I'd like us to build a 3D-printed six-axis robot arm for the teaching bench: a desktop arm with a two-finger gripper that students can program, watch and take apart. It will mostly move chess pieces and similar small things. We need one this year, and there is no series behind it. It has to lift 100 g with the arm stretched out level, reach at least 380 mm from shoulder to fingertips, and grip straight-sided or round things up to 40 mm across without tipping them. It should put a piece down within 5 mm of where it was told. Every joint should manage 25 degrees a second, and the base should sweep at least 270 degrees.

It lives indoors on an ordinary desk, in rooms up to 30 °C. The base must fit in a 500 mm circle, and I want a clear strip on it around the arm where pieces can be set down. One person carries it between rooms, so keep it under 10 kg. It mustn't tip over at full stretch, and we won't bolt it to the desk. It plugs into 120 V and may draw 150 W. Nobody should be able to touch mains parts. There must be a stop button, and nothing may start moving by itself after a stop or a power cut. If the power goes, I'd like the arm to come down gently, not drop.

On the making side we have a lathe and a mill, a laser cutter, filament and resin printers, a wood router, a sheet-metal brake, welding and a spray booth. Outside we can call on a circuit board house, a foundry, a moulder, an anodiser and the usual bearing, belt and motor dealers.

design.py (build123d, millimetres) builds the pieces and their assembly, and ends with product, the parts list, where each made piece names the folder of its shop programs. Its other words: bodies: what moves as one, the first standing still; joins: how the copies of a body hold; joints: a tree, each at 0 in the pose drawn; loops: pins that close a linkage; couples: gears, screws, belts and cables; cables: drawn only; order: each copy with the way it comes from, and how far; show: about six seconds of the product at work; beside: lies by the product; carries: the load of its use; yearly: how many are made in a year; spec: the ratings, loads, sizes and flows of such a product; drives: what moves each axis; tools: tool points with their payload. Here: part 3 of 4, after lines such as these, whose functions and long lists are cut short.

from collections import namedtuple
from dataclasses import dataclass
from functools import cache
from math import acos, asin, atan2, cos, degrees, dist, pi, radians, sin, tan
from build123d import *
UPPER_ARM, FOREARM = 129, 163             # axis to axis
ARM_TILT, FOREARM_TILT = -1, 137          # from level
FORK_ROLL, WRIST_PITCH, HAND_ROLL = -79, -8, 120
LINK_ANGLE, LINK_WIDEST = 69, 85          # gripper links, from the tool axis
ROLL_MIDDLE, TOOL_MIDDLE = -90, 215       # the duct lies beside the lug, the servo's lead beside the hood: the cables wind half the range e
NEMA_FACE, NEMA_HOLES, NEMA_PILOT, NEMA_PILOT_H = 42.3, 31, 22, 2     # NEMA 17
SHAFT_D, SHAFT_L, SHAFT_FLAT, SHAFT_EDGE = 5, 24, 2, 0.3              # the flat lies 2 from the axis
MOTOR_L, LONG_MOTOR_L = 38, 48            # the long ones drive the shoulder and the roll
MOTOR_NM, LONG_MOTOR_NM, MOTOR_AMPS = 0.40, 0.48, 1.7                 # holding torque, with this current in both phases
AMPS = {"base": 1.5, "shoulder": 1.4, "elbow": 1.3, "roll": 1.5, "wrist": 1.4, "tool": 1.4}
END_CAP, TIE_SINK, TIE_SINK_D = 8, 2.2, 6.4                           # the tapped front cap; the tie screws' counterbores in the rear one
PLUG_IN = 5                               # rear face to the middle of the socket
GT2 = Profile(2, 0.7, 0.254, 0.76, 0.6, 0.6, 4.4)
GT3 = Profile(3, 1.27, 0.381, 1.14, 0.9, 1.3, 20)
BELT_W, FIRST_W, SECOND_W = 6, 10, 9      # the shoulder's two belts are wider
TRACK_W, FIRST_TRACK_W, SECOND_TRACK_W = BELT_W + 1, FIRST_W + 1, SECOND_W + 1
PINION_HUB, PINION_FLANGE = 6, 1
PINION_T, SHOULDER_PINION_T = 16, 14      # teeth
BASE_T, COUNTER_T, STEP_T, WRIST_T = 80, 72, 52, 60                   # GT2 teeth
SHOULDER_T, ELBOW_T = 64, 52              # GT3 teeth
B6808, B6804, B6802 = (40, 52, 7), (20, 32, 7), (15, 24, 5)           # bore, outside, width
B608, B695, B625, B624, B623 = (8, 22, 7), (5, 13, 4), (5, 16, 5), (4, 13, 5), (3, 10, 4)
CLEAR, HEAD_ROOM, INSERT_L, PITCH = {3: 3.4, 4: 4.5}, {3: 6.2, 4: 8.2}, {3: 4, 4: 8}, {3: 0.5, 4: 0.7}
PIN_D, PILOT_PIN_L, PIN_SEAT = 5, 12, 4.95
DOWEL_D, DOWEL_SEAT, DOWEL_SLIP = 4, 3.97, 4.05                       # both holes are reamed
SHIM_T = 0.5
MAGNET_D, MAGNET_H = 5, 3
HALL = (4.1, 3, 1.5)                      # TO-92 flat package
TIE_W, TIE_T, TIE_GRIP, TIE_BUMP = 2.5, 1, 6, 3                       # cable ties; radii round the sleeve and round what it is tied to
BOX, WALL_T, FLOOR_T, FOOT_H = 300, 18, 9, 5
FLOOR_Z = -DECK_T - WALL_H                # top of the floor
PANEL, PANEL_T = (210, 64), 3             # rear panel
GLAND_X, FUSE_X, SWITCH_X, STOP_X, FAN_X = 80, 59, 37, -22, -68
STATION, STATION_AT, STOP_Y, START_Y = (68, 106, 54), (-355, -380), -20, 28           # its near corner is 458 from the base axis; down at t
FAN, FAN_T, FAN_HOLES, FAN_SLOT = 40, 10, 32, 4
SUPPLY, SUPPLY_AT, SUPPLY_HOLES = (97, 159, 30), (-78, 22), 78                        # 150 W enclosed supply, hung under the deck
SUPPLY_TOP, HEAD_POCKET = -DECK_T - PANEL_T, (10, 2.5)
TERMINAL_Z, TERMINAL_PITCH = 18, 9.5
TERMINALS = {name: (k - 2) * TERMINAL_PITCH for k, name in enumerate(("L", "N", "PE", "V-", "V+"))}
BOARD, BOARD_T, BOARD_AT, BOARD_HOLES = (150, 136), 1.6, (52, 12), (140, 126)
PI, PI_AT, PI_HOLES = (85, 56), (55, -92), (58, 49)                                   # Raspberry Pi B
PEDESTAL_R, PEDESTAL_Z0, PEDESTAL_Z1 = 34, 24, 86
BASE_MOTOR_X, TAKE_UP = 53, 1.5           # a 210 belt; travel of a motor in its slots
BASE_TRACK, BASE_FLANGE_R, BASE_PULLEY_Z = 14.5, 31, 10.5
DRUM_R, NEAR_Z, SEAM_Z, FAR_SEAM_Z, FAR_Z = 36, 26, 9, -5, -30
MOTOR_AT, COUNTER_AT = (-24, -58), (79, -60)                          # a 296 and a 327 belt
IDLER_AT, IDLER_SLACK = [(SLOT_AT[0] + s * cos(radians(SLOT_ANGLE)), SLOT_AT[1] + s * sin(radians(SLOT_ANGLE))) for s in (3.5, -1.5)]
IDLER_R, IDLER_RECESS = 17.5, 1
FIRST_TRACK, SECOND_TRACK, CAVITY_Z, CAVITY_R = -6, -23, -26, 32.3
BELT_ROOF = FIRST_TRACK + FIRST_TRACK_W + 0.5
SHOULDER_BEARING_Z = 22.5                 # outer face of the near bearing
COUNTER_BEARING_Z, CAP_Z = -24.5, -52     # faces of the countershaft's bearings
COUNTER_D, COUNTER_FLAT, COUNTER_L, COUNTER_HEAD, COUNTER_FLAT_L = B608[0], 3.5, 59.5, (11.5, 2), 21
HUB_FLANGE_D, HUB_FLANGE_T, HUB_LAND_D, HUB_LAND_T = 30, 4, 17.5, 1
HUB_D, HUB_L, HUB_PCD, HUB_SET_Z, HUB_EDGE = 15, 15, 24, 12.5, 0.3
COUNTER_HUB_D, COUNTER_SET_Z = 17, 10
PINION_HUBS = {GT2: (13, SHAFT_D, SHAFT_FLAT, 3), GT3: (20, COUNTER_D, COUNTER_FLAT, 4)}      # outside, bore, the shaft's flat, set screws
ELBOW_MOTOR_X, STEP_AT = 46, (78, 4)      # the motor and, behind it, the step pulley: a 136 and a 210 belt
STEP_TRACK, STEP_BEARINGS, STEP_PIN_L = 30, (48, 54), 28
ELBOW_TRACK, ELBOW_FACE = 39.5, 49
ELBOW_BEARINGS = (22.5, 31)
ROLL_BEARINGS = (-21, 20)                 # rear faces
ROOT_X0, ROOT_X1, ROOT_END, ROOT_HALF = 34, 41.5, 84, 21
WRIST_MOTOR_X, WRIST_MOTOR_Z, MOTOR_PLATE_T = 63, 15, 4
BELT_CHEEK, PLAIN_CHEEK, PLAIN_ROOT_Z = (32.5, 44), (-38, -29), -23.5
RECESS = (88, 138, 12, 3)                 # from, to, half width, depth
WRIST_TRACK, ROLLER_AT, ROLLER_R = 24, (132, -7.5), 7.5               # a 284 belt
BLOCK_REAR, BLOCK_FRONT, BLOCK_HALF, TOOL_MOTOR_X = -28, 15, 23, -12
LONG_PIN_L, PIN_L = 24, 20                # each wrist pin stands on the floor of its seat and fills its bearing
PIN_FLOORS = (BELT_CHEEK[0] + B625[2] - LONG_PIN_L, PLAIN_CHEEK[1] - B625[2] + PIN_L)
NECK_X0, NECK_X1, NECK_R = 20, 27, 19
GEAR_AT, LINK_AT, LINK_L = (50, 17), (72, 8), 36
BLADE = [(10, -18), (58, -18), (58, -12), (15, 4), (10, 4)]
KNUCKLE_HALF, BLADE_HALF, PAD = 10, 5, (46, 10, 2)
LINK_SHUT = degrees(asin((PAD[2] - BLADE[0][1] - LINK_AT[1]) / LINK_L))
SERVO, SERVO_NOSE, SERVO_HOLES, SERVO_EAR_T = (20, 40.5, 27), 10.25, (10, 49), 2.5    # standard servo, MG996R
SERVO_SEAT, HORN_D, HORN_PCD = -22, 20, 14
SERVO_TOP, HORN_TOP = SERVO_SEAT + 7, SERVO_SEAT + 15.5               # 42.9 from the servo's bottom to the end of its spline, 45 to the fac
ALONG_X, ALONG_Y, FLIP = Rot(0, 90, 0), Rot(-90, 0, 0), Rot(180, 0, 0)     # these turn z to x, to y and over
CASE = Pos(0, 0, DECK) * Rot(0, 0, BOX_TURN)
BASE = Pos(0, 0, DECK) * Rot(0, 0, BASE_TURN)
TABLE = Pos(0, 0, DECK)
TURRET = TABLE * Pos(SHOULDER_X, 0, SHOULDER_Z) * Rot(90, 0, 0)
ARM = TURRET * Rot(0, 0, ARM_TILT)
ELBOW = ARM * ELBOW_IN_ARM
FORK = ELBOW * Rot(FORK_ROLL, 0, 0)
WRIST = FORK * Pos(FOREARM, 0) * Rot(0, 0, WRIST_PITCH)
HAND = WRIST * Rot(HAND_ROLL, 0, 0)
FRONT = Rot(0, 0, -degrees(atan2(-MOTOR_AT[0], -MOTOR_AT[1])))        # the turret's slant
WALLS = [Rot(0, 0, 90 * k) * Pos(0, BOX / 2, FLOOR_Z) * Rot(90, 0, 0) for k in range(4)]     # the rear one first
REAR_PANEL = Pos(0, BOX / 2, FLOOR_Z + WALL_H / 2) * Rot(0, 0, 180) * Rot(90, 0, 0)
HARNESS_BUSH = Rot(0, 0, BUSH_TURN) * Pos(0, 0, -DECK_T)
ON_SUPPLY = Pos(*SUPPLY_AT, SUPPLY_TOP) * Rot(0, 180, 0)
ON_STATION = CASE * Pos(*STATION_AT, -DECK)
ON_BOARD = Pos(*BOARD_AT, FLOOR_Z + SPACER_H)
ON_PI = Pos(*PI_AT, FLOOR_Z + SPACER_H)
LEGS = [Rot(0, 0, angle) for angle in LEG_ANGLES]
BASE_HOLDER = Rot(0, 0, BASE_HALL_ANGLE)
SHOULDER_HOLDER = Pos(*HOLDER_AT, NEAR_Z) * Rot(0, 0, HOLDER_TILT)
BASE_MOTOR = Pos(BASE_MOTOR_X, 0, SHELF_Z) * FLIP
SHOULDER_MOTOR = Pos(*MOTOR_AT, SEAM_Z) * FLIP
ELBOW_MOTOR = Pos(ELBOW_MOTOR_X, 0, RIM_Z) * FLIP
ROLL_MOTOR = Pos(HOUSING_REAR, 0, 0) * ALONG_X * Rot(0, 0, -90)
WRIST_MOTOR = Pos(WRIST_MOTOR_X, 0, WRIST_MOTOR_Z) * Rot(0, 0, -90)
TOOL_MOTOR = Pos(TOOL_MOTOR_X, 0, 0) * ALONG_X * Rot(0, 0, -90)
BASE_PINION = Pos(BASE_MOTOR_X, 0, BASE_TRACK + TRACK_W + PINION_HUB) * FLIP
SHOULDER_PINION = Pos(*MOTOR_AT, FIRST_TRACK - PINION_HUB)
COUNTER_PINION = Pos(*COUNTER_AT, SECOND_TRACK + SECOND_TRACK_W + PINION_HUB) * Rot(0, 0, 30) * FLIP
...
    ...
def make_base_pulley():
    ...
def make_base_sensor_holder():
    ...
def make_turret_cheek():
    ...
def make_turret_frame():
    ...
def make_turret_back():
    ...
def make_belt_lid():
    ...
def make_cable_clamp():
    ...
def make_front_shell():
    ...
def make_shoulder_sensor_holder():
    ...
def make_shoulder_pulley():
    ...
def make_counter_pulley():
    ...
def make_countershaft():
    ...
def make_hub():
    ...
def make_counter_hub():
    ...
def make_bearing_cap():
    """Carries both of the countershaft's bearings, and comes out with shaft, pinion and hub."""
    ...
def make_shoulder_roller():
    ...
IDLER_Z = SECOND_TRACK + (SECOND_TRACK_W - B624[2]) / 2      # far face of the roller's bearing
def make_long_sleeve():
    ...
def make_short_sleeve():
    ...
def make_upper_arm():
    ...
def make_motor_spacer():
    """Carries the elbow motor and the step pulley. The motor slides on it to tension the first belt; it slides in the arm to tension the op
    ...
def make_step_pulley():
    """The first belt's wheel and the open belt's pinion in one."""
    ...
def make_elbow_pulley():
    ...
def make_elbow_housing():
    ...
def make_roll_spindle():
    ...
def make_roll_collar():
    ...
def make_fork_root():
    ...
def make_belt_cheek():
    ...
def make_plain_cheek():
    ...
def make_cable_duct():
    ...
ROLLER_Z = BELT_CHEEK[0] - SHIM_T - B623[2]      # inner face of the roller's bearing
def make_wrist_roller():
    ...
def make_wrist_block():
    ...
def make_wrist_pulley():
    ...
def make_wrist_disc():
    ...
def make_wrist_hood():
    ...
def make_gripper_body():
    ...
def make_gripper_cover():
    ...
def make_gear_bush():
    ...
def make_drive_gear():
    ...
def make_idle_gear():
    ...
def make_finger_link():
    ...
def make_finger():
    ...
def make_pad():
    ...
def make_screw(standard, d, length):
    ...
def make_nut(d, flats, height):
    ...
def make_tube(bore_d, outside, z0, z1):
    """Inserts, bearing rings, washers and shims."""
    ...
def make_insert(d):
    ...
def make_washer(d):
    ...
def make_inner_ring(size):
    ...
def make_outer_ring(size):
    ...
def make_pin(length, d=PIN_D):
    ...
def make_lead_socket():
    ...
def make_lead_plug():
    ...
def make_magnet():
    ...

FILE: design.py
def make_hall_switch():
    w, h, t = HALL
    with BuildPart() as switch:
        block(-w / 2, w / 2, -h / 2, h / 2, -t, 0)
    return switch.part


@cache
def make_stepper(length, ties=4):
    """Two end caps and the laminations between them, with the socket on +x. With two ties, the other two holes lie open."""
    corners = grid(NEMA_HOLES, NEMA_HOLES)[::-1]
    with BuildPart() as case:
        prism(octagon(NEMA_FACE, 4), -END_CAP, 0)
        prism(octagon(NEMA_FACE - 0.3, 5), 10 - length, -END_CAP)
        prism(octagon(NEMA_FACE, 4), -length, 10 - length)
        journal(NEMA_PILOT, 0, NEMA_PILOT_H, lead=0.3)
        block(0, NEMA_FACE / 2 + 4, -8, 8, -length, 9.5 - length)
        pocket(NEMA_FACE / 2 - 1, NEMA_FACE / 2 + 4, -6.8, 6.8, PLUG_IN - 2.4 - length, PLUG_IN + 2.4 - length)
        bore(22.6, 8 - length, -7)
        bore(SHAFT_D + 0.1, -length, NEMA_PILOT_H)
        bore(9, -length, 2 - length)
        with Locations(corners):
            bore(3, -5, 0)
            bore(TIE_SINK_D, -length, TIE_SINK - length)
        with Locations(corners[:ties]):      # the tie screws' heads
            journal(5.2, TIE_SINK - length, 0.2 - length)
            pocket(-1.3, 1.3, -0.3, 0.3, -length, 1.2 - length)
            pocket(-0.3, 0.3, -1.3, 1.3, -length, 1.2 - length)
        for at in corners[ties:]:
            with Locations(at):
                bore(3, -END_CAP, 0)
                bore(3.2, -length, -END_CAP)
    return case.part


@cache
def make_rotor(length):
    with BuildPart() as rotor:
        peg(22, 8.1 - length, -7.1)
        journal(SHAFT_D, 0.5 - length, SHAFT_L, lead=SHAFT_EDGE)
        pocket(SHAFT_FLAT, SHAFT_D, -SHAFT_D, SHAFT_D, NEMA_PILOT_H + 1, SHAFT_L)
    return rotor.part


def make_motor_plug():
    """JST PH, 6 ways; it stands on the floor of the motor's socket."""
    with BuildPart() as plug:
        block(-6.82, 6.82, -2.4, 2.4, 0, 7)
        block(-7.4, 7.4, -2.4, 2.4, 7, 8)
    return plug.part


@cache
def make_pinion(teeth, width=TRACK_W, gt=GT2):
    outside, shaft, flat, set_d = PINION_HUBS[gt]
    top = PINION_HUB + width
    with BuildPart() as pinion:
        peg(outside, 0, PINION_HUB)
        prism(toothed_wheel(teeth, gt), PINION_HUB, top)
        peg(outside, top, top + PINION_FLANGE)
        bore(shaft, 0, top + PINION_FLANGE)
        with Locations(on_shaft(Location(), d=shaft, flat=flat)):
            bore(set_d, -1, outside)
    return pinion.part


def make_belt(wheels, track, width=BELT_W, gt=GT2):
    # The belt's back, which lies on the tips of the pulleys' teeth; its own teeth are left off
    z = track + (TRACK_W - BELT_W) / 2
    with BuildPart() as belt:
        prism(loop([(at, r + gt.back) for at, r in wheels]), z, z + width)
        prism(loop(wheels), z, z + width, mode=Mode.SUBTRACT)
    return belt.part


def wheel(at, teeth, gt=GT2):
    return at, tip_d(teeth, gt) / 2


BASE_BELT = [wheel((0, 0), BASE_T), wheel((BASE_MOTOR_X, 0), PINION_T)]
FIRST_BELT = [wheel(MOTOR_AT, SHOULDER_PINION_T), wheel(COUNTER_AT, COUNTER_T)]
SECOND_BELT = [wheel((0, 0), SHOULDER_T, GT3), (IDLER_AT, -IDLER_R - GT3.back), wheel(COUNTER_AT, PINION_T, GT3)]
STEP_BELT = [wheel((ELBOW_MOTOR_X, 0), PINION_T), wheel(STEP_AT, STEP_T)]
ELBOW_BELT = [wheel(STEP_AT, PINION_T, GT3), wheel((UPPER_ARM, 0), ELBOW_T, GT3)]
WRIST_BELT = [wheel((WRIST_MOTOR_X, 0), PINION_T), (ROLLER_AT, -ROLLER_R - GT2.back), wheel((FOREARM, 0), WRIST_T)]
SERVO_BOTTOM = SERVO_SEAT - SERVO_EAR_T - SERVO[2]


def make_servo():
    """About its output shaft; z as in the gripper."""
    w, l, _ = SERVO
    middle = SERVO_NOSE - l / 2
    with BuildPart() as case:
        block(-w / 2, w / 2, SERVO_NOSE - l, SERVO_NOSE, SERVO_BOTTOM, SERVO_TOP)
        fillet(case.edges().filter_by(Axis.Z), 1.5)
        block(-w / 2 + 1, w / 2 - 1, -20, SERVO_NOSE - 1, SERVO_SEAT, HORN_TOP - 6)
        block(-9.2, 9.2, middle - 27.5, middle + 27.5, SERVO_SEAT - SERVO_EAR_T, SERVO_SEAT)
        block(-2, 2, 0, SERVO_NOSE + 3, SERVO_BOTTOM + 2, SERVO_BOTTOM + 6)
        with Locations(grid(*SERVO_HOLES, Pos(0, middle))):
            bore(3.6, SERVO_SEAT - SERVO_EAR_T, SERVO_SEAT)
        bore(6.1, HORN_TOP - 12.5, HORN_TOP)
    return case.part


def make_servo_horn():
    with BuildPart() as horn:
        peg(HORN_D, HORN_TOP - 2.5, HORN_TOP)
        peg(9, HORN_TOP - 5, HORN_TOP)
        peg(6, HORN_TOP - 12.4, HORN_TOP)
        bore(3, HORN_TOP - 7.5, HORN_TOP)
        with Locations(ring(HORN_PCD / 2, (90, 270))):
            bore(3, HORN_TOP - 2.5, HORN_TOP)
    return horn.part


def make_supply():
    w, l, h = SUPPLY
    with BuildPart() as supply:
        block(-w / 2, w / 2, -l / 2, l / 2, 0, h)
        pocket(-w / 2 + 2, w / 2, l / 2 - 14, l / 2, TERMINAL_Z, h)      # the terminal strip lies in this step
        with Locations([(x + TERMINAL_PITCH / 2, 0) for x in TERMINALS.values()]):
            block(-0.6, 0.6, l / 2 - 14, l / 2 - 1, TERMINAL_Z, h - 4)
        with Locations((0, -SUPPLY_HOLES / 2), (0, SUPPLY_HOLES / 2)):
            bore(3, 0, 4)
    return supply.part


def make_computer():
    l, w = PI
    with BuildPart() as computer:
        block(-l / 2, l / 2, -w / 2, w / 2, 0, BOARD_T)
        block(-35.5, 15.5, 22, 27, BOARD_T, 10)      # 40-pin header
        block(-20, -6, -4, 10, BOARD_T, 3.5)
        for y in (-18, 1, 19):      # network and USB sockets
            block(l / 2 - 18, l / 2 + 2, y - 7.5, y + 7.5, BOARD_T, 17)
        with Locations(grid(*PI_HOLES, Pos(-10, 0))):
            bore(2.75, 0, BOARD_T)
    return computer.part


def make_fan():
    with BuildPart() as fan:
        with BuildSketch():
            RectangleRounded(FAN, FAN, 3)
            Circle(FAN / 2 - 1.5, mode=Mode.SUBTRACT)
            Circle(10)
            with PolarLocations(14, 4):
                Rectangle(10, 1.5)
            with GridLocations(FAN_HOLES, FAN_HOLES, 2, 2):
                Circle(CLEAR[3] / 2, mode=Mode.SUBTRACT)
        extrude(amount=-FAN_T)
    return fan.part


def make_gland():
    with BuildPart() as gland:
        peg(12, -8, 0)
        with BuildSketch():
            RegularPolygon(7.5, 6, major_radius=False)
        extrude(amount=3.5)
        peg(12, 3.5, 5.5)
        peg(16.7, 5.5, 17)
        taper(16, 12, 17, 22)
        bore(6.5, -8, 22)
    return gland.part


def make_fuse_holder():
    with BuildPart() as holder:
        peg(12, -12, 0)
        peg(10, -28, -12)
        peg(15, 0, 3)
        journal(12, 3, 10)
    return holder.part


def make_mains_switch():
    with BuildPart() as switch:
        block(-9.5, 9.5, -6.35, 6.35, -11, 0)
        block(-3.9, 3.9, -2.4, 2.4, -17, -11)
        block(-10.5, 10.5, -7.5, 7.5, 0, 2)
        prism(polygon([(-8.3, 2), (8.3, 2), (8.3, 5), (-8.3, 3)]), -5, 5, UPRIGHT)
    return switch.part


def make_stop_box():
    w, l, h = STATION
    with BuildPart() as box:
        with BuildSketch():
            RectangleRounded(w, l, 6)
        extrude(amount=h)
        fillet(box.edges().group_by(Axis.Z)[-1], 2)
        with Locations((0, STOP_Y), (0, START_Y)):
            bore(22, h - 38, h)
        with Locations(Pos(0, l / 2, 16) * ALONG_Y):      # its gland
            journal(17, 0, 18, lead=2)
            bore(6.5, -12, 18)
    return box.part


def make_start_button():
    with BuildPart() as button:
        peg(22, -14, 0)
        peg(21, -38, -14)
        journal(28, 0, 9, lead=1)
        bore(22, 7.5, 9)
    return button.part


def make_stop_button():
    with BuildPart() as button:
        peg(22, -14, 0)
        peg(21, -38, -14)
        peg(28, 0, 6)
        peg(18, 6, 14)
        journal(34, 14, 24, lead=3)
    return button.part


def make_foot():
    with BuildPart() as foot:
        taper(20, 16.8, 0, -FOOT_H)
    return foot.part


def make_cable_tie():
    top = TIE_GRIP + TIE_BUMP
    with BuildPart() as tie:
        strap([((0, 0), TIE_GRIP), ((0, TIE_GRIP), TIE_BUMP)])
        block(-2.3, 2.3, top + 0.1, top + 4.5, -2.3, 2.3)
        fillet(tie.edges().filter_by(Axis.Y).group_by(Axis.Y)[-1], 1)
    return tie.part


def make_motor_tie():
    """Round the elbow motor and the sleeve under it."""
    corner, r = NEMA_FACE / 2 - 5.15, 5
    with BuildPart() as tie:
        strap([((corner, corner), r), ((-corner, corner), r), ((-corner, -corner), r), (UNDER_MOTOR, TIE_GRIP), ((corner, -corner), r)])
        with Locations(Pos(-corner, corner) * Rot(0, 0, 35)):
            block(-3, 3, r, r + 5, -3, 3)
    return tie.part


def make_mains_plug():
    """A moulded NEMA 5-15 plug; the cord leaves at z = 0."""
    with BuildPart() as plug:
        taper(9, 13, 0, 14)
        taper(17, 25, 14, 22)
        peg(25, 22, 44)
        block(-13, 13, -10.5, 10.5, 0, 44, Mode.INTERSECT)
        with Locations((-6.35, 4), (6.35, 4)):
            block(-0.75, 0.75, -3.2, 3.2, 44, 60)
        with Locations((0, -7.9)):
            journal(4.8, 44, 63, lead=1)
    return plug.part


# ---------------------------------------------------------------- where the copies lie
def screws(fix):
    return [fix.frame * at * Pos(0, 0, fix.grip) * make_screw(fix.standard, fix.d, fix.length) for at in fix.places]


def inserts(fix):
    return [fix.frame * at * make_insert(fix.d) for at in fix.places]


def washers(fix):
    return [fix.frame * at * Pos(0, 0, fix.grip) * FLIP * make_washer(fix.d) for at in fix.places]


def nuts(fix, flats, height):
    return [fix.frame * at * FLIP * make_nut(fix.d, flats, height) for at in fix.places]


def dowels(like):
    return [like.frame * at * Pos(0, 0, -like.depth) * make_pin(like.length, DOWEL_D) for at in like.places]


def plug_place(motor, length=MOTOR_L):
    return motor * Pos(NEMA_FACE / 2 - 1, 0, PLUG_IN - length) * ALONG_X * Rot(0, 0, 90)


BIG_BEARINGS = [BASE * Pos(0, 0, PEDESTAL_Z0), BASE * Pos(0, 0, PEDESTAL_Z1 - B6808[2]),
                TURRET * Pos(0, 0, FAR_SEAM_Z), TURRET * Pos(0, 0, SHOULDER_BEARING_Z - B6808[2]),
                *[ARM * Pos(UPPER_ARM, 0, z) for z in ELBOW_BEARINGS]]
COUNTER_RINGS = [TURRET * Pos(*COUNTER_AT, z) for z in (COUNTER_BEARING_Z - B608[2], CAP_Z)]
STEP_RINGS = [ARM * Pos(*STEP_AT, z) for z in STEP_BEARINGS]
SMALL_BEARINGS = [FORK * Pos(FOREARM, 0, z) for z in (BELT_CHEEK[0], PLAIN_CHEEK[1] - B625[2])]
ROLL_RINGS = [ELBOW * Pos(x, 0, 0) * ALONG_X for x in ROLL_BEARINGS]
TOOL_RING = WRIST * Pos(BLOCK_FRONT - B6802[2], 0, 0) * ALONG_X

IDLER_RING, ROLLER_RING = TURRET * Pos(*IDLER_AT, IDLER_Z), FORK * Pos(*ROLLER_AT, ROLLER_Z)
MOTORS = [BASE * BASE_MOTOR, ARM * ELBOW_MOTOR, WRIST * TOOL_MOTOR]
ROTORS = [MOTORS[0], MOTORS[1], MOTORS[2] * Rot(0, 0, 180)]      # each flat faces its set screw
PLUGS = [plug_place(MOTORS[0]), plug_place(TURRET * SHOULDER_MOTOR, LONG_MOTOR_L), plug_place(MOTORS[1]),
         plug_place(ELBOW * ROLL_MOTOR, LONG_MOTOR_L), plug_place(FORK * WRIST_MOTOR), plug_place(MOTORS[2])]
SOCKETS = [TURRET * SHOULDER_SOCKET, ARM * ELBOW_SOCKET, ELBOW * ROLL_SOCKET, FORK * WRIST_SOCKET, WRIST * TOOL_SOCKET, WRIST * SERVO_SOCKET]
PINIONS = [BASE * BASE_PINION, FORK * WRIST_PINION]
HALLS = [BASE * BASE_HALL, TURRET * SHOULDER_HOLDER * SHOULDER_HALL, ARM * ELBOW_HALL, ELBOW * ROLL_HALL, FORK * WRIST_HALL, WRIST * TOOL_HALL]
MAGNETS = [BASE * BASE_MAGNET, ARM * SHOULDER_MAGNET, ELBOW * ELBOW_MAGNET, FORK * ROLL_MAGNET, WRIST * WRIST_MAGNET, HAND * TOOL_MAGNET]
ON_PANEL = CASE * REAR_PANEL * Pos(0, 0, PANEL_T)
PAD_PLACE = Pos(BLADE[1][0] - 0.5 - PAD[0] / 2, BLADE[0][1], 0) * Rot(90, 0, 0)
MAINS_PLUG = TABLE * Pos(-73, 92, 10.5) * Rot(0, 0, 62) * ALONG_X * Rot(0, 0, -90)
TIES = [*[TURRET * FRONT * at for at in CLAMP_TIES], TURRET * LOOP_TIE, ELBOW * LUG_TIE, *[FORK * at for at in DUCT_TIES], WRIST * HOOD_TIE, CASE * HARNESS_BUSH * BUSH_TIE,
        TURRET * LID_TIE, ELBOW * AXIS_TIE, ARM * END_TIE]

if __name__ == "__main__":
    wall, leg, spacer, foot, gland = make_wall(), make_leg(), make_board_spacer(), make_foot(), make_gland()
    link, finger, pad, tie = make_finger_link(), make_finger(), make_pad(), make_cable_tie()
    plug, hall, magnet, pilot_pin = make_motor_plug(), make_hall_switch(), make_magnet(), make_pin(PILOT_PIN_L)
    lead_socket, lead_plug = make_lead_socket(), make_lead_plug()
    assembly = Compound(children=[
        CASE * make_deck(),  # Deck-1
        CASE * HARNESS_BUSH * make_harness_bush(),  # Harness bush-1
        CASE * WALLS[0] * make_rear_wall(),  # Rear wall-1
        *[CASE * at * wall for at in WALLS[1:]],  # Wall
        CASE * make_floor(),  # Floor-1
        *[CASE * at * foot for at in grid(BOX - 60, BOX - 60, Pos(0, 0, FLOOR_Z - FLOOR_T))],  # Foot
        CASE * REAR_PANEL * make_rear_panel(),  # Rear panel-1
        *[ON_PANEL * Pos(x, 0) * gland for x in (GLAND_X, STOP_X)],  # Gland
        ON_PANEL * Pos(FUSE_X, 0) * make_fuse_holder(),  # Fuse holder-1
        *[ON_PANEL * Pos(x, 0, -PANEL_T) * FLIP * make_nut(12, 15, 4) for x in (GLAND_X, FUSE_X, STOP_X)],  # Panel nut
        ON_PANEL * Pos(SWITCH_X, 0) * make_mains_switch(),  # Mains switch-1
        ON_PANEL * Pos(FAN_X, 0, -PANEL_T) * make_fan(),  # Fan-1
        CASE * Pos(*SUPPLY_AT, SUPPLY_TOP) * make_supply_plate(),  # Supply plate-1
        CASE * ON_SUPPLY * make_supply(),  # Power supply-1
        CASE * make_mains_guard(),  # Mains guard-1
        CASE * ON_BOARD * make_driver_board(),  # Driver board-1
        CASE * ON_PI * make_computer(),  # Computer-1
        *[CASE * at * spacer for at in BOARD_FIX.places + PI_FIX.places],  # Board spacer
        MAINS_PLUG * make_mains_plug(),  # Mains plug-1
        ON_STATION * make_stop_box(),  # Stop box-1
        ON_STATION * Pos(0, STOP_Y, STATION[2]) * make_stop_button(),  # Stop button-1
        ON_STATION * Pos(0, START_Y, STATION[2]) * make_start_button(),  # Start button-1

        BASE * make_pedestal(),  # Pedestal-1
        *[BASE * at * leg for at in LEGS],  # Leg
        BASE * BASE_HOLDER * make_base_sensor_holder(),  # Base sensor holder-1
        TABLE * make_base_spindle(),  # Base spindle-1
        BASE * make_base_pulley(),  # Base pulley-1
        BASE * make_belt(BASE_BELT, BASE_TRACK),  # Base belt-1

        TURRET * make_turret_cheek(),  # Turret cheek-1
        TURRET * make_turret_frame(),  # Turret frame-1
        TURRET * make_turret_back(),  # Turret back-1
        TURRET * make_belt_lid(),  # Belt lid-1
        TURRET * FRONT * make_cable_clamp(),  # Cable clamp-1
        TURRET * make_front_shell(),  # Front shell-1
        TURRET * SHOULDER_HOLDER * make_shoulder_sensor_holder(),  # Shoulder sensor holder-1
        TURRET * SHOULDER_MOTOR * make_stepper(LONG_MOTOR_L),  # Shoulder motor-1
        TURRET * SHOULDER_MOTOR * make_rotor(LONG_MOTOR_L),  # Shoulder rotor-1
        TURRET * SHOULDER_PINION * make_pinion(SHOULDER_PINION_T, FIRST_TRACK_W),  # Shoulder pinion-1
        TURRET * make_belt(FIRST_BELT, FIRST_TRACK, FIRST_W),  # First shoulder belt-1
        TURRET * Pos(*COUNTER_AT) * make_counter_pulley(),  # Counter pulley-1
        TURRET * Pos(*COUNTER_AT, CAP_Z) * Rot(0, 0, 30) * make_countershaft(),  # Countershaft-1
        TURRET * Pos(*COUNTER_AT, COUNTER_BEARING_Z) * make_tube(COUNTER_D + 0.1, 12, 0, SHIM_T),  # Shim-1
        TURRET * Pos(*COUNTER_AT) * make_bearing_cap(),  # Bearing cap-1
        TURRET * COUNTER_HUB * make_counter_hub(),  # Counter hub-1
        TURRET * COUNTER_PINION * make_pinion(PINION_T, SECOND_TRACK_W, GT3),  # Counter pinion-1
        TURRET * make_belt(SECOND_BELT, SECOND_TRACK, SECOND_W, GT3),  # Second shoulder belt-1
        IDLER_RING * make_shoulder_roller(),  # Shoulder roller-1
        TURRET * Pos(*IDLER_AT, BELT_ROOF) * FLIP * make_long_sleeve(),  # Long sleeve-1
        TURRET * Pos(*IDLER_AT, CAVITY_Z) * make_short_sleeve(),  # Short sleeve-1

        ARM * make_shoulder_pulley(),  # Shoulder pulley-1
        ARM * make_upper_arm(),  # Upper arm-1
        ARM * Pos(ELBOW_MOTOR_X, 0) * make_motor_spacer(),  # Motor spacer-1
        ARM * ELBOW_PINION * make_pinion(PINION_T),  # Elbow pinion-1
        ARM * make_belt(STEP_BELT, STEP_TRACK),  # First elbow belt-1
        ARM * Pos(*STEP_AT) * make_step_pulley(),  # Step pulley-1
        ARM * Pos(*STEP_AT, STEP_TRACK) * make_pin(STEP_PIN_L),  # Step pin-1
        ARM * make_belt(ELBOW_BELT, ELBOW_TRACK, gt=GT3),  # Elbow belt-1
        ELBOW * make_elbow_pulley(),  # Elbow pulley-1
        ELBOW * make_elbow_housing(),  # Elbow housing-1
        ELBOW * ROLL_MOTOR * make_stepper(LONG_MOTOR_L),  # Roll motor-1
        ELBOW * ROLL_MOTOR * Rot(0, 0, 90) * make_rotor(LONG_MOTOR_L),  # Roll rotor-1

        FORK * make_roll_spindle(),  # Roll spindle-1
        FORK * make_roll_collar(),  # Roll collar-1
        FORK * Pos(ROOT_X0 - PILOT_PIN_L / 2, 0, 0) * ALONG_X * pilot_pin,  # Pilot pin-1
        FORK * make_fork_root(),  # Fork root-1
        FORK * make_belt_cheek(),  # Belt cheek-1
        FORK * make_plain_cheek(),  # Plain cheek-1
        FORK * make_cable_duct(),  # Cable duct-1
        FORK * WRIST_MOTOR * make_stepper(MOTOR_L, ties=2),  # Wrist motor-1
        FORK * WRIST_MOTOR * make_rotor(MOTOR_L),  # Wrist rotor-1
        FORK * make_belt(WRIST_BELT, WRIST_TRACK),  # Wrist belt-1
        FORK * Pos(*ROLLER_AT) * make_wrist_roller(),  # Wrist roller-1
        ROLLER_RING * make_tube(3.1, 5, B623[2], B623[2] + SHIM_T),  # Roller shim-1
        *[FORK * Pos(*ROLLER_AT, z) * make_washer(3) for z in (BELT_CHEEK[0], BELT_CHEEK[1] - RECESS[3])],  # Slot washer

        WRIST * make_wrist_block(),  # Wrist block-1
        WRIST * make_wrist_pulley(),  # Wrist pulley-1
        WRIST * make_wrist_disc(),  # Wrist disc-1
        WRIST * make_wrist_hood(),  # Wrist hood-1
        WRIST * Pos(0, 0, PIN_FLOORS[0]) * make_pin(LONG_PIN_L),  # Long wrist pin-1
        WRIST * Pos(0, 0, PIN_FLOORS[1] - PIN_L) * make_pin(PIN_L),  # Wrist pin-1
        WRIST * TOOL_HUB * make_hub(),  # Hub-1

        HAND * Pos(NECK_X0 - PILOT_PIN_L / 2, 0, 0) * ALONG_X * pilot_pin,  # Pilot pin-2
        HAND * make_gripper_body(),  # Gripper body-1
        HAND * make_gripper_cover(),  # Gripper cover-1
        HAND * Pos(*GEAR_AT) * make_servo(),  # Servo-1
        HAND * GEARS[1] * make_servo_horn(),  # Servo horn-1
        HAND * GEARS[1] * make_drive_gear(),  # Drive gear-1
        HAND * GEARS[1] * make_gear_bush(),  # Gear bush-1
        HAND * GEARS[-1] * make_idle_gear(),  # Idle gear-1
        *[HAND * at * link for at in LINKS.values()],  # Finger link
        *[HAND * at * finger for at in FINGERS.values()],  # Finger
        *[HAND * at * PAD_PLACE * pad for at in FINGERS.values()],  # Pad

        *[at * make_stepper(MOTOR_L) for at in MOTORS],  # Motor
        *[at * make_rotor(MOTOR_L) for at in ROTORS],  # Rotor
        *[at * plug for at in PLUGS[:2]],  # Painted plug
        *[at * plug for at in PLUGS[2:]],  # Motor plug
        *[at * lead_socket for at in SOCKETS],  # Lead socket
        *[at * lead_plug for at in SOCKETS],  # Lead plug
        *[at * tie for at in TIES],  # Cable tie
        ARM * MOTOR_TIE * make_motor_tie(),  # Motor tie-1
        *[at * make_pinion(PINION_T) for at in PINIONS],  # Pinion
        *[at * hall for at in HALLS],  # Hall switch
        *[at * FLIP * magnet for at in MAGNETS],  # Magnet
        *[at * make_outer_ring(B6808) for at in BIG_BEARINGS],  # Joint bearing outer
        *[at * make_inner_ring(B6808) for at in BIG_BEARINGS],  # Joint bearing inner
        *[at * make_outer_ring(B608) for at in COUNTER_RINGS],  # Counter bearing outer
        *[at * make_inner_ring(B608) for at in COUNTER_RINGS],  # Counter bearing inner
        *[at * make_outer_ring(B695) for at in STEP_RINGS],  # Step bearing outer
        *[at * make_inner_ring(B695) for at in STEP_RINGS],  # Step bearing inner
        *[at * make_outer_ring(B625) for at in SMALL_BEARINGS],  # Small bearing outer
        *[at * make_inner_ring(B625) for at in SMALL_BEARINGS],  # Small bearing inner
        *[at * make_outer_ring(B6804) for at in ROLL_RINGS],  # Roll bearing outer
        *[at * make_inner_ring(B6804) for at in ROLL_RINGS],  # Roll bearing inner
        TOOL_RING * make_outer_ring(B6802),  # Tool bearing outer-1
        TOOL_RING * make_inner_ring(B6802),  # Tool bearing inner-1
        IDLER_RING * make_outer_ring(B624),  # Idler bearing outer-1
        IDLER_RING * make_inner_ring(B624),  # Idler bearing inner-1
        ROLLER_RING * make_outer_ring(B623),  # Roller bearing outer-1
        ROLLER_RING * make_inner_ring(B623),  # Roller bearing inner-1

        *dowels(TURRET_DOWELS),  # Turret dowel
        *dowels(TABLE_DOWELS),  # Table dowel
        *dowels(CHEEK_DOWELS),  # Cheek dowel
        *dowels(STOP_DOWEL),  # Stop dowel
        *screws(FLOOR_FIX),  # Floor screw
        *screws(PANEL_FIX),  # Panel screw
        *screws(FAN_FIX),  # Fan screw
        *nuts(FAN_FIX, 5.5, 4),  # Fan nut
        *screws(SUPPLY_FIX),  # Supply screw
        *screws(PLATE_FIX),  # Plate screw
        *screws(GUARD_FIX),  # Guard screw
        *screws(BOARD_FIX),  # Board screw
        *screws(PI_FIX),  # Computer screw
        *screws(HARNESS_FIX),  # Harness screw
        *screws(TOE_FIX),  # Toe screw
        *screws(HOLDER_FIX),  # Holder screw
        *screws(LEG_FIX),  # Leg screw
        *inserts(LEG_FIX),  # Leg insert
        *screws(BASE_MOTOR_FIX),  # Base motor screw
        *washers(BASE_MOTOR_FIX),  # Base motor washer
        *screws(BASE_SET),  # Base pinion screw
        *screws(BASE_PULLEY_FIX),  # Base pulley screw
        *inserts(BASE_PULLEY_FIX),  # Base pulley insert
        *screws(TABLE_FIX),  # Table screw
        *inserts(TABLE_FIX),  # Table insert
        *screws(TIE_FIX),  # Tie screw
        *nuts(TIE_FIX, 7, 3.2),  # Tie nut
        *screws(TAIL_FIX),  # Tail screw
        *inserts(TAIL_FIX),  # Tail insert
        *screws(CAP_FIX),  # Cap screw
        *inserts(CAP_FIX),  # Cap insert
        *screws(IDLER_FIX),  # Idler screw
        *washers(IDLER_FIX),  # Idler washer
        TURRET * IDLER_FIX.places[0] * make_washer(4),  # Idler nut washer-1
        *nuts(IDLER_FIX, 7, 5),  # Idler nut
        *screws(LID_FIX),  # Lid screw
        *inserts(LID_FIX),  # Lid insert
        *screws(CLAMP_FIX),  # Clamp screw
        *inserts(CLAMP_FIX),  # Clamp insert
        *screws(SHELL_FIX),  # Shell screw
        *inserts(SHELL_FIX),  # Shell insert
        *screws(SHOULDER_MOTOR_FIX),  # Shoulder motor screw
        *washers(SHOULDER_MOTOR_FIX),  # Shoulder motor washer
        *screws(SHOULDER_SET),  # Shoulder pinion screw
        *screws(COUNTER_SET),  # Counter pinion screw
        *screws(COUNTER_HUB_SET),  # Counter hub screw
        *screws(COUNTER_FIX),  # Counter pulley screw
        *screws(ARM_FIX),  # Arm screw
        *inserts(ARM_FIX),  # Arm insert
        *screws(ELBOW_MOTOR_FIX),  # Elbow motor screw
        *washers(ELBOW_MOTOR_FIX),  # Elbow motor washer
        *screws(SPACER_FIX),  # Spacer screw
        *washers(SPACER_FIX),  # Spacer washer
        *inserts(SPACER_FIX),  # Spacer insert
        *screws(ELBOW_SET),  # Elbow pinion screw
        *screws(ELBOW_FIX),  # Elbow screw
        *inserts(ELBOW_FIX),  # Elbow insert
        *screws(AXLE_FIX),  # Elbow centre screw
        *inserts(AXLE_FIX),  # Elbow centre insert
        *screws(ROLL_MOTOR_FIX),  # Roll motor screw
        *screws(COLLAR_SET),  # Collar screw
        FORK * COLLAR_INSERT * make_insert(3),  # Collar insert-1
        *screws(ROOT_FIX),  # Root screw
        *inserts(ROOT_FIX),  # Root insert
        *screws(WRIST_MOTOR_FIX),  # Wrist motor screw
        *screws(WRIST_SET),  # Wrist pinion screw
        *screws(BELT_CHEEK_FIX),  # Belt cheek screw
        *inserts(BELT_CHEEK_FIX),  # Belt cheek insert
        *screws(PLAIN_CHEEK_FIX),  # Plain cheek screw
        *inserts(PLAIN_CHEEK_FIX),  # Plain cheek insert
        *screws(CHEEK_TIE_FIX),  # Cheek tie screw
        *screws(DUCT_FIX),  # Duct screw
        *screws(ROLLER_FIX),  # Roller screw
        *nuts(ROLLER_FIX, 5.5, 4),  # Roller nut
        *screws(WRIST_PULLEY_FIX),  # Wrist pulley screw
        *inserts(WRIST_PULLEY_FIX),  # Wrist pulley insert
        *screws(DISC_FIX),  # Disc screw
        *inserts(DISC_FIX),  # Disc insert
        *screws(HOOD_FIX),  # Hood screw
        *inserts(HOOD_FIX),  # Hood insert
        *screws(TOOL_MOTOR_FIX),  # Tool motor screw
        *screws(TOOL_HUB_SET),  # Tool hub screw
        *screws(NECK_FIX),  # Neck screw
        *screws(SERVO_FIX),  # Servo screw
        *screws(COVER_FIX),  # Cover screw
        *inserts(COVER_FIX),  # Cover insert
        *screws(POST_FIX),  # Post screw
        *inserts(POST_FIX),  # Post insert
        *screws(HORN_FIX),  # Horn screw
        *screws(BUSH_FIX),  # Bush screw
        *screws(PIVOT_FIX),  # Pivot screw
        *nuts(PIVOT_FIX, 5.5, 4),  # Pivot nut
    ])


# ---------------------------------------------------------------- the product
ORANGE, BLACK = "#f4780c paint", "black paint"
X, Y, Z = (1, 0, 0), (0, 1, 0), (0, 0, 1)
_X, _Y, _Z = (-1, 0, 0), (0, -1, 0), (0, 0, -1)


def point(frame, *at):
    return list((frame * Pos(*at)).position)


def heading(frame, way=Z):
    return list(((frame * Pos(*way)).position - frame.position).normalized())


def made(name, material, finish, **more):
    return {name: {"folder": name.lower().replace(" ", "_"), "material": material, "finish": finish, **more}}


def tapped(at, d, depth, pitch=0.5, male=False):
    return {"male": male, "d": d, "pitch": pitch, "from": point(at, 0, 0, 0), "to": point(at, 0, 0, -depth)}


def stepper(case, rotor, length, torque, grams, ties=4):
    name = f"NEMA 17 stepper motor 42 x {length}, 1.8 deg, {MOTOR_AMPS} A, {torque:.2f} N m"
    holes = [tapped(at, 3, 4.5 if k < ties else END_CAP) for k, at in enumerate(grid(NEMA_HOLES, NEMA_HOLES)[::-1])]
    return {case: {"bought": name, "material": "steel", "finish": ORANGE, "grams": grams - 60, "threads": holes},
            rotor: {"bought": name, "material": "steel", "finish": ORANGE, "grams": 60}}


def pinion(name, teeth, grams, width=BELT_W, gt=GT2):
    outside, shaft, flat, set_d = PINION_HUBS[gt]
    holes = [tapped(at * Pos(0, 0, (outside - shaft) / 2), set_d, (outside - shaft - 1) / 2, PITCH[set_d]) for at in on_shaft(Location(), d=shaft, flat=flat)]
    return {name: {"bought": f"GT{gt.pitch} timing pulley {teeth} teeth, {shaft} mm bore, for {width} mm belt", "material": "aluminium", "finish": "aluminium", "grams": grams, "threads": holes}}


def belt(name, length, finish="black rubber", width=BELT_W, gt=GT2):
    return {name: {"bought": f"GT{gt.pitch} timing belt, closed, {length} x {width}", "material": "rubber", "finish": finish, "grams": round(length * width * gt.pitch / 1440, 1)}}


def bearing(name, bought, grams=None):
    more = [{"material": "steel", "finish": "steel", "grams": g} for g in grams] if grams else [{}, {}]
    return {f"{name} outer": {"bought": bought, **more[0]}, f"{name} inner": {"bought": bought, **more[1]}}


def unit(name, bought, material, finish, grams, **more):
    return {name: {"bought": bought, "material": material, "finish": finish, "grams": grams, **more}}


PRINTED = ["Pedestal", "Leg", "Base spindle", "Turret cheek", "Turret frame", "Turret back", "Belt lid", "Cable clamp", "Front shell", "Counter pulley", "Bearing cap",
           "Upper arm", "Motor spacer", "Step pulley", "Elbow pulley", "Elbow housing", "Roll spindle", "Fork root", "Belt cheek", "Plain cheek", "Cable duct", "Wrist roller",
           "Wrist block", "Wrist pulley", "Wrist disc", "Wrist hood", "Gripper body", "Gripper cover", "Gear bush", "Drive gear", "Idle gear", "Finger link", "Finger"]
UNPAINTED = ["Board spacer", "Harness bush", "Base pulley", "Base sensor holder", "Shoulder pulley", "Shoulder roller", "Roll collar"]
FIXINGS = [fix for fix in list(globals().values()) if isinstance(fix, Fixing)]
SPRAYED = [LEG_FIX, IDLER_FIX, CLAMP_FIX, SHELL_FIX, COUNTER_FIX, ELBOW_FIX, AXLE_FIX, ROLLER_FIX, HOOD_FIX, TOOL_MOTOR_FIX, SERVO_FIX, COVER_FIX, POST_FIX, BUSH_FIX, PIVOT_FIX]

INSERTED = [      # each set of inserts, with the pieces that it is melted into
    (LEG_FIX, ["Pedestal-1"] * 6), (BASE_PULLEY_FIX, ["Base spindle-1"] * 4), (TABLE_FIX, ["Turret cheek-1"] * 2 + ["Turret back-1"] * 2),
    (TAIL_FIX, ["Turret frame-1"] * 2), (CAP_FIX, ["Turret back-1"] * 3), (LID_FIX, ["Turret back-1"] * 2), (CLAMP_FIX, ["Turret cheek-1", "Turret back-1"]), (SHELL_FIX, ["Turret cheek-1", "Turret back-1"]),
    (ARM_FIX, ["Shoulder pulley-1"] * 4), (SPACER_FIX, ["Motor spacer-1"] * 4), (ELBOW_FIX, ["Elbow housing-1"] * 3), (AXLE_FIX, ["Elbow housing-1"]), (ROOT_FIX, ["Roll spindle-1"] * 4),
    (BELT_CHEEK_FIX, ["Fork root-1"] * 3), (PLAIN_CHEEK_FIX, ["Fork root-1"] * 2), (WRIST_PULLEY_FIX, ["Wrist block-1"] * 2), (DISC_FIX, ["Wrist block-1"] * 2),
    (HOOD_FIX, ["Wrist block-1"] * 2), (COVER_FIX, ["Gripper body-1"] * 2), (POST_FIX, ["Gripper body-1"])]
NUTTED = {"Fan": "ISO10511 M3", "Tie": "ISO4032 M4", "Idler": "ISO10511 M4", "Roller": "ISO10511 M3", "Pivot": "ISO10511 M3"}
SERVO_NAME = "hobby servo MG996R 5 V 0.9 N m"
STATION_NAME = "control station with latching emergency stop (NC) and start button (NO), 24 V 3 A"
FLANGE_THREADS = [tapped(at * FLIP, 3, HUB_FLANGE_T) for at in ring(HUB_PCD / 2, range(0, 360, 60))]


def set_threads(outside, bore_d, d, z, angles):
    return [tapped(at * ALONG_X, d, (outside - bore_d) / 2, PITCH[d]) for at in ring(outside / 2, angles, Pos(0, 0, z))]


pieces = {}
for entry in [
    *[made(name, "PETG", ORANGE) for name in PRINTED],
    *[made(name, "PETG", "black plastic") for name in UNPAINTED],
    made("Mains guard", "ABS V0", "black plastic"),
    made("Shoulder sensor holder", "PETG", "dark grey plastic"),
    *[made(name, "plywood", BLACK) for name in ("Deck", "Wall", "Rear wall", "Floor")],
    *[made(name, "PC V0", "black plastic") for name in ("Rear panel", "Supply plate")],
    made("Driver board", "FR4", "green"),
    made("Countershaft", "alloy steel 42CrMo4", "blackened steel"),
    made("Hub", "aluminium 6061-T6", "aluminium", threads=FLANGE_THREADS + set_threads(HUB_D, SHAFT_D, 3, HUB_SET_Z, [0])),
    made("Counter hub", "aluminium 6061-T6", "aluminium", threads=FLANGE_THREADS + set_threads(COUNTER_HUB_D, COUNTER_D, 4, COUNTER_SET_Z, [0, 90])),
    *[made(name, "aluminium 6061-T6", "aluminium") for name in ("Long sleeve", "Short sleeve")],
    made("Pad", "rubber NBR", "black rubber"),
    stepper("Motor", "Rotor", MOTOR_L, MOTOR_NM, 270),
    stepper("Wrist motor", "Wrist rotor", MOTOR_L, MOTOR_NM, 270, ties=2),
    stepper("Shoulder motor", "Shoulder rotor", LONG_MOTOR_L, LONG_MOTOR_NM, 350),
    stepper("Roll motor", "Roll rotor", LONG_MOTOR_L, LONG_MOTOR_NM, 350),
    unit("Servo", SERVO_NAME, "ABS", ORANGE, 50),
    unit("Servo horn", SERVO_NAME, "aluminium", "aluminium", 5, threads=[tapped(Pos(0, 0, HORN_TOP), 3, 7), *[tapped(at, 3, 2.5) for at in ring(HORN_PCD / 2, (90, 270), Pos(0, 0, HORN_TOP))]]),
    pinion("Pinion", PINION_T, 4), pinion("Shoulder pinion", SHOULDER_PINION_T, 6, FIRST_W), pinion("Counter pinion", PINION_T, 9, SECOND_W, GT3), pinion("Elbow pinion", PINION_T, 4),
    belt("Base belt", 210), belt("First shoulder belt", 296, width=FIRST_W), belt("Second shoulder belt", 327, width=SECOND_W, gt=GT3),
    belt("First elbow belt", 136), belt("Elbow belt", 210, ORANGE, gt=GT3), belt("Wrist belt", 284, ORANGE),
    bearing("Joint bearing", "ball bearing 6808-2RS 40x52x7", (22, 11)), bearing("Small bearing", "BEARING 625"), bearing("Roll bearing", "BEARING 6804"),
    bearing("Tool bearing", "BEARING 6802"), bearing("Idler bearing", "BEARING 624"), bearing("Roller bearing", "BEARING 623"),
    bearing("Counter bearing", "BEARING 608"), bearing("Step bearing", "ball bearing 695-2RS 5x13x4", (1.6, 0.8)),
    unit("Lead socket", "keyed in-line connector, 3 ways, 3 A: socket", "PA6", "black plastic", 0.4), unit("Lead plug", "keyed in-line connector, 3 ways, 3 A: plug", "PA6", "black plastic", 0.3),
    unit("Motor plug", "JST PH 6-way plug", "PA6", "white plastic", 0.3), unit("Painted plug", "JST PH 6-way plug", "PA6", ORANGE, 0.3),
    unit("Cable tie", "cable tie 100 x 2.5", "PA6", "black plastic", 0.3, flexible=True), unit("Motor tie", "cable tie 200 x 2.5", "PA6", "black plastic", 0.6, flexible=True),
    unit("Hall switch", "Hall sensor switch TO-92, open drain, 3.3 V", "epoxy", "black plastic", 0.1),
    unit("Power supply", "enclosed power supply 24 V 6.5 A 150 W, 120 V mains input", "aluminium", "aluminium", 480, threads=[tapped(Pos(0, y) * FLIP, 3, 4) for y in (-39, 39)]),
    unit("Computer", "Raspberry Pi 3 B single-board computer 5 V", "FR4", "green", 45),
    unit("Fan", "fan 40 x 10, 24 V 1.5 W", "PBT", "black plastic", 15),
    unit("Fuse holder", "panel fuse holder 5 x 20 with fuse T4 A 250 V", "bakelite", "black plastic", 8, threads=[tapped(Location(), 12, 12, 1.5, male=True)]),
    unit("Panel nut", "lock nut M12x1.5", "PA6", "black plastic", 1, threads=[tapped(Pos(0, 0, 4), 12, 4, 1.5)]),
    unit("Stop box", STATION_NAME, "PC", "yellow plastic", 130), unit("Stop button", STATION_NAME, "PA6", "red plastic", 35), unit("Start button", STATION_NAME, "PA6", "green plastic", 25),
    unit("Mains plug", "moulded three-pin mains plug, 5-15P", "PVC", "black plastic", 25),
    unit("Shim", "shim washer 8x12x0.5", "steel", "steel", 0.2), unit("Roller shim", "shim washer 3x5x0.5", "steel", "steel", 0.05),
    {"Gland": {"bought": "GLAND M12", "finish": "black plastic"}, "Mains switch": {"bought": "SWITCH rocker"}, "Foot": {"bought": f"FOOT 20x{FOOT_H}"},
     "Magnet": {"bought": f"MAGNET {MAGNET_D}x{MAGNET_H}"}, "Wrist pin": {"bought": f"ISO2338 {PIN_D}x{PIN_L}"}, "Pilot pin": {"bought": f"ISO2338 {PIN_D}x{PILOT_PIN_L}"},
     "Long wrist pin": {"bought": f"ISO2338 {PIN_D}x{LONG_PIN_L}"}, "Step pin": {"bought": f"ISO2338 {PIN_D}x{STEP_PIN_L}"},
     "Collar insert": {"bought": "INSERT M3x4"}, "Idler nut washer": {"bought": "ISO7089 M4"}, "Slot washer": {"bought": "ISO7089 M3", "finish": ORANGE}},
    {f"{like.name} dowel": {"bought": f"ISO2338 {DOWEL_D}x{like.length}"} for like in DOWELS},
    {f"{fix.name} screw": {"bought": fix.bought(), "finish": ORANGE if fix in SPRAYED else "zinc steel" if fix.standard in ("TAPPING", "WOOD") else "blackened steel"} for fix in FIXINGS},
    {f"{fix.name} insert": {"bought": f"INSERT M{fix.d}x{INSERT_L[fix.d]}"} for fix, _ in INSERTED},
    {f"{fix.name} washer": {"bought": f"ISO7089 M{fix.d}", "finish": ORANGE if fix in SPRAYED else "zinc steel"} for fix in FIXINGS if fix.washer},
    {f"{name} nut": {"bought": nut, **({"finish": ORANGE} if name == "Roller" else {})} for name, nut in NUTTED.items()},
]:
    pieces.update(entry)


def one(*names):
    return [name if name[-1].isdigit() else f"{name}-1" for name in names]


def fixed(*fixings):
    """The screws of these fixings, with their washers, inserts and nuts."""
    return [copy for fix in fixings for part in ("screw", "washer", "insert", "nut") if f"{fix.name} {part}" in pieces for copy in fix.names(part)]


def connector(k):
    return [f"Lead socket-{k}", f"Lead plug-{k}"]


bodies = {
    "base": one("Deck"),
    "base rotor": one("Rotor-1", "Pinion-1") + fixed(BASE_SET),
    "turret": one("Base spindle", "Base pulley", "Turret cheek", "Turret frame", "Turret back", "Belt lid", "Cable clamp", "Front shell", "Shoulder sensor holder", "Shoulder motor", "Idler nut washer",
                  "First shoulder belt", "Second shoulder belt", "Bearing cap", "Long sleeve", "Short sleeve", "Idler bearing inner", "Painted plug-2", *copies("Cable tie", 3), "Cable tie-9", "Magnet-1", "Hall switch-2",
                  "Joint bearing inner-1", "Joint bearing inner-2", "Joint bearing outer-3", "Joint bearing outer-4", *copies("Counter bearing outer", 2), *TURRET_DOWELS.names(), *TABLE_DOWELS.names())
    + connector(1) + fixed(BASE_PULLEY_FIX, TABLE_FIX, TIE_FIX, TAIL_FIX, CAP_FIX, LID_FIX, IDLER_FIX, CLAMP_FIX, SHELL_FIX, SHOULDER_MOTOR_FIX),
    "shoulder rotor": one("Shoulder rotor", "Shoulder pinion") + fixed(SHOULDER_SET),
    "countershaft": one("Countershaft", "Counter pulley", "Counter hub", "Counter pinion", "Shim", *copies("Counter bearing inner", 2)) + fixed(COUNTER_SET, COUNTER_HUB_SET, COUNTER_FIX),
    "shoulder roller": one("Shoulder roller", "Idler bearing outer"),
    "upper arm": one("Upper arm", "Shoulder pulley", "Motor spacer", "First elbow belt", "Elbow belt", "Motor-2", "Motor plug-1", "Motor tie", "Cable tie-11", "Magnet-2", "Hall switch-3",
                     "Joint bearing inner-3", "Joint bearing inner-4", "Joint bearing outer-5", "Joint bearing outer-6", *copies("Step bearing outer", 2))
    + connector(2) + fixed(ARM_FIX, ELBOW_MOTOR_FIX, SPACER_FIX),
    "elbow rotor": one("Rotor-2", "Elbow pinion") + fixed(ELBOW_SET),
    "step pulley": one("Step pulley", "Step pin", *copies("Step bearing inner", 2)),
    "elbow housing": one("Elbow housing", "Elbow pulley", "Roll motor", "Motor plug-2", "Cable tie-4", "Cable tie-10", "Magnet-3", "Hall switch-4", "Joint bearing inner-5", "Joint bearing inner-6",
                         *copies("Roll bearing outer", 2)) + connector(3) + fixed(ELBOW_FIX, AXLE_FIX, ROLL_MOTOR_FIX),
    "fork": one("Fork root", "Roll spindle", "Roll collar", "Roll rotor", "Pilot pin-1", "Belt cheek", "Plain cheek", "Cable duct", "Wrist belt", "Wrist motor", "Motor plug-3", "Cable tie-5", "Cable tie-6", "Magnet-4",
                "Hall switch-5", *copies("Roll bearing inner", 2), *copies("Small bearing outer", 2), "Roller bearing inner", "Roller shim", *copies("Slot washer", 2), *CHEEK_DOWELS.names())
    + connector(4) + fixed(COLLAR_SET, ROOT_FIX, WRIST_MOTOR_FIX, BELT_CHEEK_FIX, PLAIN_CHEEK_FIX, CHEEK_TIE_FIX, DUCT_FIX, ROLLER_FIX),
    "wrist rotor": one("Wrist rotor", "Pinion-2") + fixed(WRIST_SET),
    "wrist roller": one("Wrist roller", "Roller bearing outer"),
    "wrist block": one("Wrist block", "Wrist pulley", "Wrist disc", "Wrist hood", "Long wrist pin", "Wrist pin", "Stop dowel", "Motor-3", "Motor plug-4", "Cable tie-7", "Magnet-5", "Hall switch-6",
                       *copies("Small bearing inner", 2), "Tool bearing outer") + connector(5) + connector(6) + fixed(WRIST_PULLEY_FIX, DISC_FIX, HOOD_FIX, TOOL_MOTOR_FIX),
    "hand": one("Gripper body", "Gripper cover", "Hub", "Rotor-3", "Pilot pin-2", "Servo", "Magnet-6", "Tool bearing inner") + fixed(TOOL_HUB_SET, NECK_FIX, SERVO_FIX, COVER_FIX, POST_FIX),
    "drive gear": one("Drive gear", "Servo horn", "Gear bush") + fixed(HORN_FIX, BUSH_FIX),
    "idle gear": one("Idle gear"),
    "first link": one("Finger link-1"),
    "second link": one("Finger link-2"),
    "first finger": one("Finger-1", "Pad-1") + PIVOT_FIX.names()[:2] + PIVOT_FIX.names("nut")[:2],
    "second finger": one("Finger-2", "Pad-2") + PIVOT_FIX.names()[2:] + PIVOT_FIX.names("nut")[2:],
}

SEATS = {      # each bearing: the piece round its outer ring, the piece in its inner ring; shoulders shut it in both ways
    "Joint bearing": [("Pedestal-1", "Base spindle-1")] * 2 + [("Turret frame-1", "Shoulder pulley-1"), ("Turret cheek-1", "Shoulder pulley-1")] + [("Upper arm-1", "Elbow pulley-1")] * 2,
    "Counter bearing": [("Bearing cap-1", "Countershaft-1")] * 2,
    "Step bearing": [("Motor spacer-1", "Step pin-1")] * 2,
    "Small bearing": [("Belt cheek-1", "Long wrist pin-1"), ("Plain cheek-1", "Wrist pin-1")],
    "Roll bearing": [("Elbow housing-1", "Roll spindle-1")] * 2,
    "Tool bearing": [("Wrist block-1", "Hub-1")],
}
HALL_BEDS = one("Base sensor holder", "Shoulder sensor holder", "Upper arm", "Elbow housing", "Plain cheek", "Wrist block")
MAGNET_BEDS = one("Base pulley", "Upper arm", "Elbow housing", "Fork root", "Wrist disc", "Gripper body")
SOCKET_BEDS = one("Turret back", "Upper arm", "Elbow housing", "Plain cheek", "Wrist block", "Wrist hood")
PLUG_NAMES = copies("Painted plug", 2) + copies("Motor plug", 4)
TIE_ANCHORS = ["Cable clamp-1", "Cable clamp-1", None, "Elbow housing-1", "Cable duct-1", "Cable duct-1", "Wrist hood-1", "Harness bush-1", "Belt lid-1", "Elbow housing-1", None]
BOX_WALLS = ["Rear wall-1", *copies("Wall", 3)]
STATION_PARTS = one("Stop box", "Stop button", "Start button")

joins = [
    *[[insert, host, "press"] for fix, hosts in INSERTED for insert, host in zip(fix.names("insert"), hosts)],      # knurled and melted in
    ["Collar insert-1", "Roll spindle-1", "press"],
    *[[f"{name} {side}-{k + 1}", host, "press"] for name, seats in SEATS.items() for k, hosts in enumerate(seats) for side, host in zip(("outer", "inner"), hosts)],
    ["Idler bearing outer-1", "Shoulder roller-1", "glue"], ["Roller bearing outer-1", "Wrist roller-1", "glue"],
    *[[hall, bed, "glue"] for hall, bed in zip(copies("Hall switch", 6), HALL_BEDS)],
    *[[magnet, bed, "glue"] for magnet, bed in zip(copies("Magnet", 6), MAGNET_BEDS)],
    *[[plug, motor, "press"] for plug, motor in zip(PLUG_NAMES, one("Motor-1", "Shoulder motor", "Motor-2", "Roll motor", "Wrist motor", "Motor-3"))],      # friction latches, pulled by hand
    *[[*connector(k + 1), "press"] for k in range(len(SOCKETS))],
    *[[socket, bed, "glue"] for socket, bed in zip(copies("Lead socket", len(SOCKETS)), SOCKET_BEDS)],
    *[[tie, anchor, "tie"] for tie, anchor in zip(copies("Cable tie", len(TIES)), TIE_ANCHORS) if anchor],
    ["Motor tie-1", "Motor-2", "tie"],
    *[[wall, "Deck-1", "glue"] for wall in BOX_WALLS],
    *[[wall, after, "glue"] for wall, after in zip(BOX_WALLS, BOX_WALLS[1:] + BOX_WALLS[:1])],
    *[[foot, "Floor-1", "glue"] for foot in copies("Foot", 4)],
    *[[pin, "Wrist block-1", "press"] for pin in one("Long wrist pin", "Wrist pin")], ["Step pin-1", "Step pulley-1", "press"],
    *[[dowel, f"{like.host}-1", "press"] for like in DOWELS for dowel in like.names()],
    ["Pilot pin-1", "Roll spindle-1", "press"], ["Pilot pin-2", "Gripper body-1", "press"],
    ["Mains switch-1", "Rear panel-1", "snap"], ["Shoulder sensor holder-1", "Turret cheek-1", "glue"],
    ["Pad-1", "Finger-1", "glue"], ["Pad-2", "Finger-2", "glue"], ["Mains plug-1", "Deck-1", "rests"],
]


def hinge(name, on, moves, frame, way=Z, travel=None, **more):
    return {"name": name, "type": "hinge", "on": on, "moves": moves, "at": point(frame, 0, 0, 0), "axis": heading(frame, way), **({"range": travel} if travel else {}), **more}


def about(pose, each_way):
    """A range that is even about the axis's zero, measured from the pose as drawn."""
    return [-each_way - pose, each_way - pose]


GRIP = [LINK_SHUT - LINK_ANGLE, LINK_WIDEST - LINK_ANGLE]
# The ranges are the controller's, which also keeps the folded forearm off the turret. Base, roll and tool meet a stop lug just past
# theirs, and the wrist meets the fork: homing creeps one way at low current, turns back at the stop, and never winds the harness further.
joints = [
    hinge("base", "base", "turret", TABLE * Pos(0, 0, PEDESTAL_Z1), travel=about(0, 150)),
    hinge("shoulder", "turret", "upper arm", TURRET, travel=[-1, 180 - ARM_TILT]),      # from just past the parked pose to level in front
    hinge("elbow", "upper arm", "elbow housing", ELBOW, travel=about(FOREARM_TILT - ARM_TILT, 140), after={"shoulder": 95}),      # parked, the arm must rise before it unfolds
    hinge("roll", "elbow housing", "fork", FORK, X, about(FORK_ROLL - ROLL_MIDDLE, 150), after={"shoulder": 95, "elbow": -60}),
    hinge("wrist", "fork", "wrist block", WRIST, travel=about(WRIST_PITCH, 100)),
    hinge("tool", "wrist block", "hand", HAND, X, about(HAND_ROLL - TOOL_MIDDLE, 150)),
    hinge("grip", "hand", "drive gear", HAND * GEARS[1], travel=GRIP),
    hinge("idle gear", "hand", "idle gear", HAND * GEARS[-1]),
    hinge("first link", "hand", "first link", HAND * LINKS[1]),
    hinge("second link", "hand", "second link", HAND * LINKS[-1]),
    hinge("first finger", "drive gear", "first finger", HAND * GEARS[1] * Pos(LINK_L, 0)),
    hinge("second finger", "idle gear", "second finger", HAND * GEARS[-1] * Pos(LINK_L, 0)),
    hinge("base rotor", "base", "base rotor", BASE * BASE_MOTOR, _Z),
    hinge("countershaft", "turret", "countershaft", TURRET * Pos(*COUNTER_AT, FAR_Z)),
    hinge("shoulder rotor", "turret", "shoulder rotor", TURRET * SHOULDER_MOTOR, _Z),
    hinge("shoulder roller", "turret", "shoulder roller", IDLER_RING),
    hinge("step pulley", "upper arm", "step pulley", STEP_RINGS[0]),
    hinge("elbow rotor", "upper arm", "elbow rotor", ARM * ELBOW_MOTOR, _Z),
    hinge("wrist rotor", "fork", "wrist rotor", FORK * WRIST_MOTOR),
    hinge("wrist roller", "fork", "wrist roller", ROLLER_RING),
]
loops = [{"between": [f"{which} finger", f"{which} link"], "at": point(HAND * KNUCKLES[s], 0, 0, 0), "axis": heading(HAND)} for s, which in ((1, "first"), (-1, "second"))]
couples = [
    {"follows": "base rotor", "drive": "base", "between": ["Pinion-1", "Base pulley-1"], "belt": "Base belt-1"},
    {"follows": "countershaft", "drive": "shoulder", "between": ["Counter pinion-1", "Shoulder pulley-1"], "belt": "Second shoulder belt-1"},
    {"follows": "shoulder rotor", "drive": "countershaft", "between": ["Shoulder pinion-1", "Counter pulley-1"], "belt": "First shoulder belt-1"},
    {"follows": "shoulder roller", "drive": "shoulder", "between": ["Shoulder roller-1", "Shoulder pulley-1"], "belt": "Second shoulder belt-1", "crossed": True},
    {"follows": "step pulley", "drive": "elbow", "between": ["Step pulley-1", "Elbow pulley-1"], "belt": "Elbow belt-1"},
    {"follows": "elbow rotor", "drive": "step pulley", "between": ["Elbow pinion-1", "Step pulley-1"], "belt": "First elbow belt-1"},
    {"follows": "wrist rotor", "drive": "wrist", "between": ["Pinion-2", "Wrist pulley-1"], "belt": "Wrist belt-1"},
    {"follows": "wrist roller", "drive": "wrist", "between": ["Wrist roller-1", "Wrist pulley-1"], "belt": "Wrist belt-1", "crossed": True},
    {"follows": "idle gear", "drive": "grip", "ratio": -1, "between": ["Idle gear-1", "Drive gear-1"]},
]


def stepper_drive(joint, by, holding, speed, *stages):
    """Peak is what the motor holds in microsteps at its driver's setting, times the ratio. Rated is 85% of that, or what the weakest belt works at.

    Each stage, from the motor on: the pinion's teeth, the pulley's teeth, the belt's profile and its width.
    """
    peak = holding * AMPS[joint] / (2 ** 0.5 * MOTOR_AMPS)
    rated = 0.85 * peak
    for small, large, gt, width in stages:
        peak *= large / small
        rated = min(rated * large / small, gt.pull * width * large * gt.pitch / (2000 * pi))
    return {"joint": joint, "by": by, "rated": round(rated, 2), "peak": round(peak, 2), "speed": speed, "brake": False}
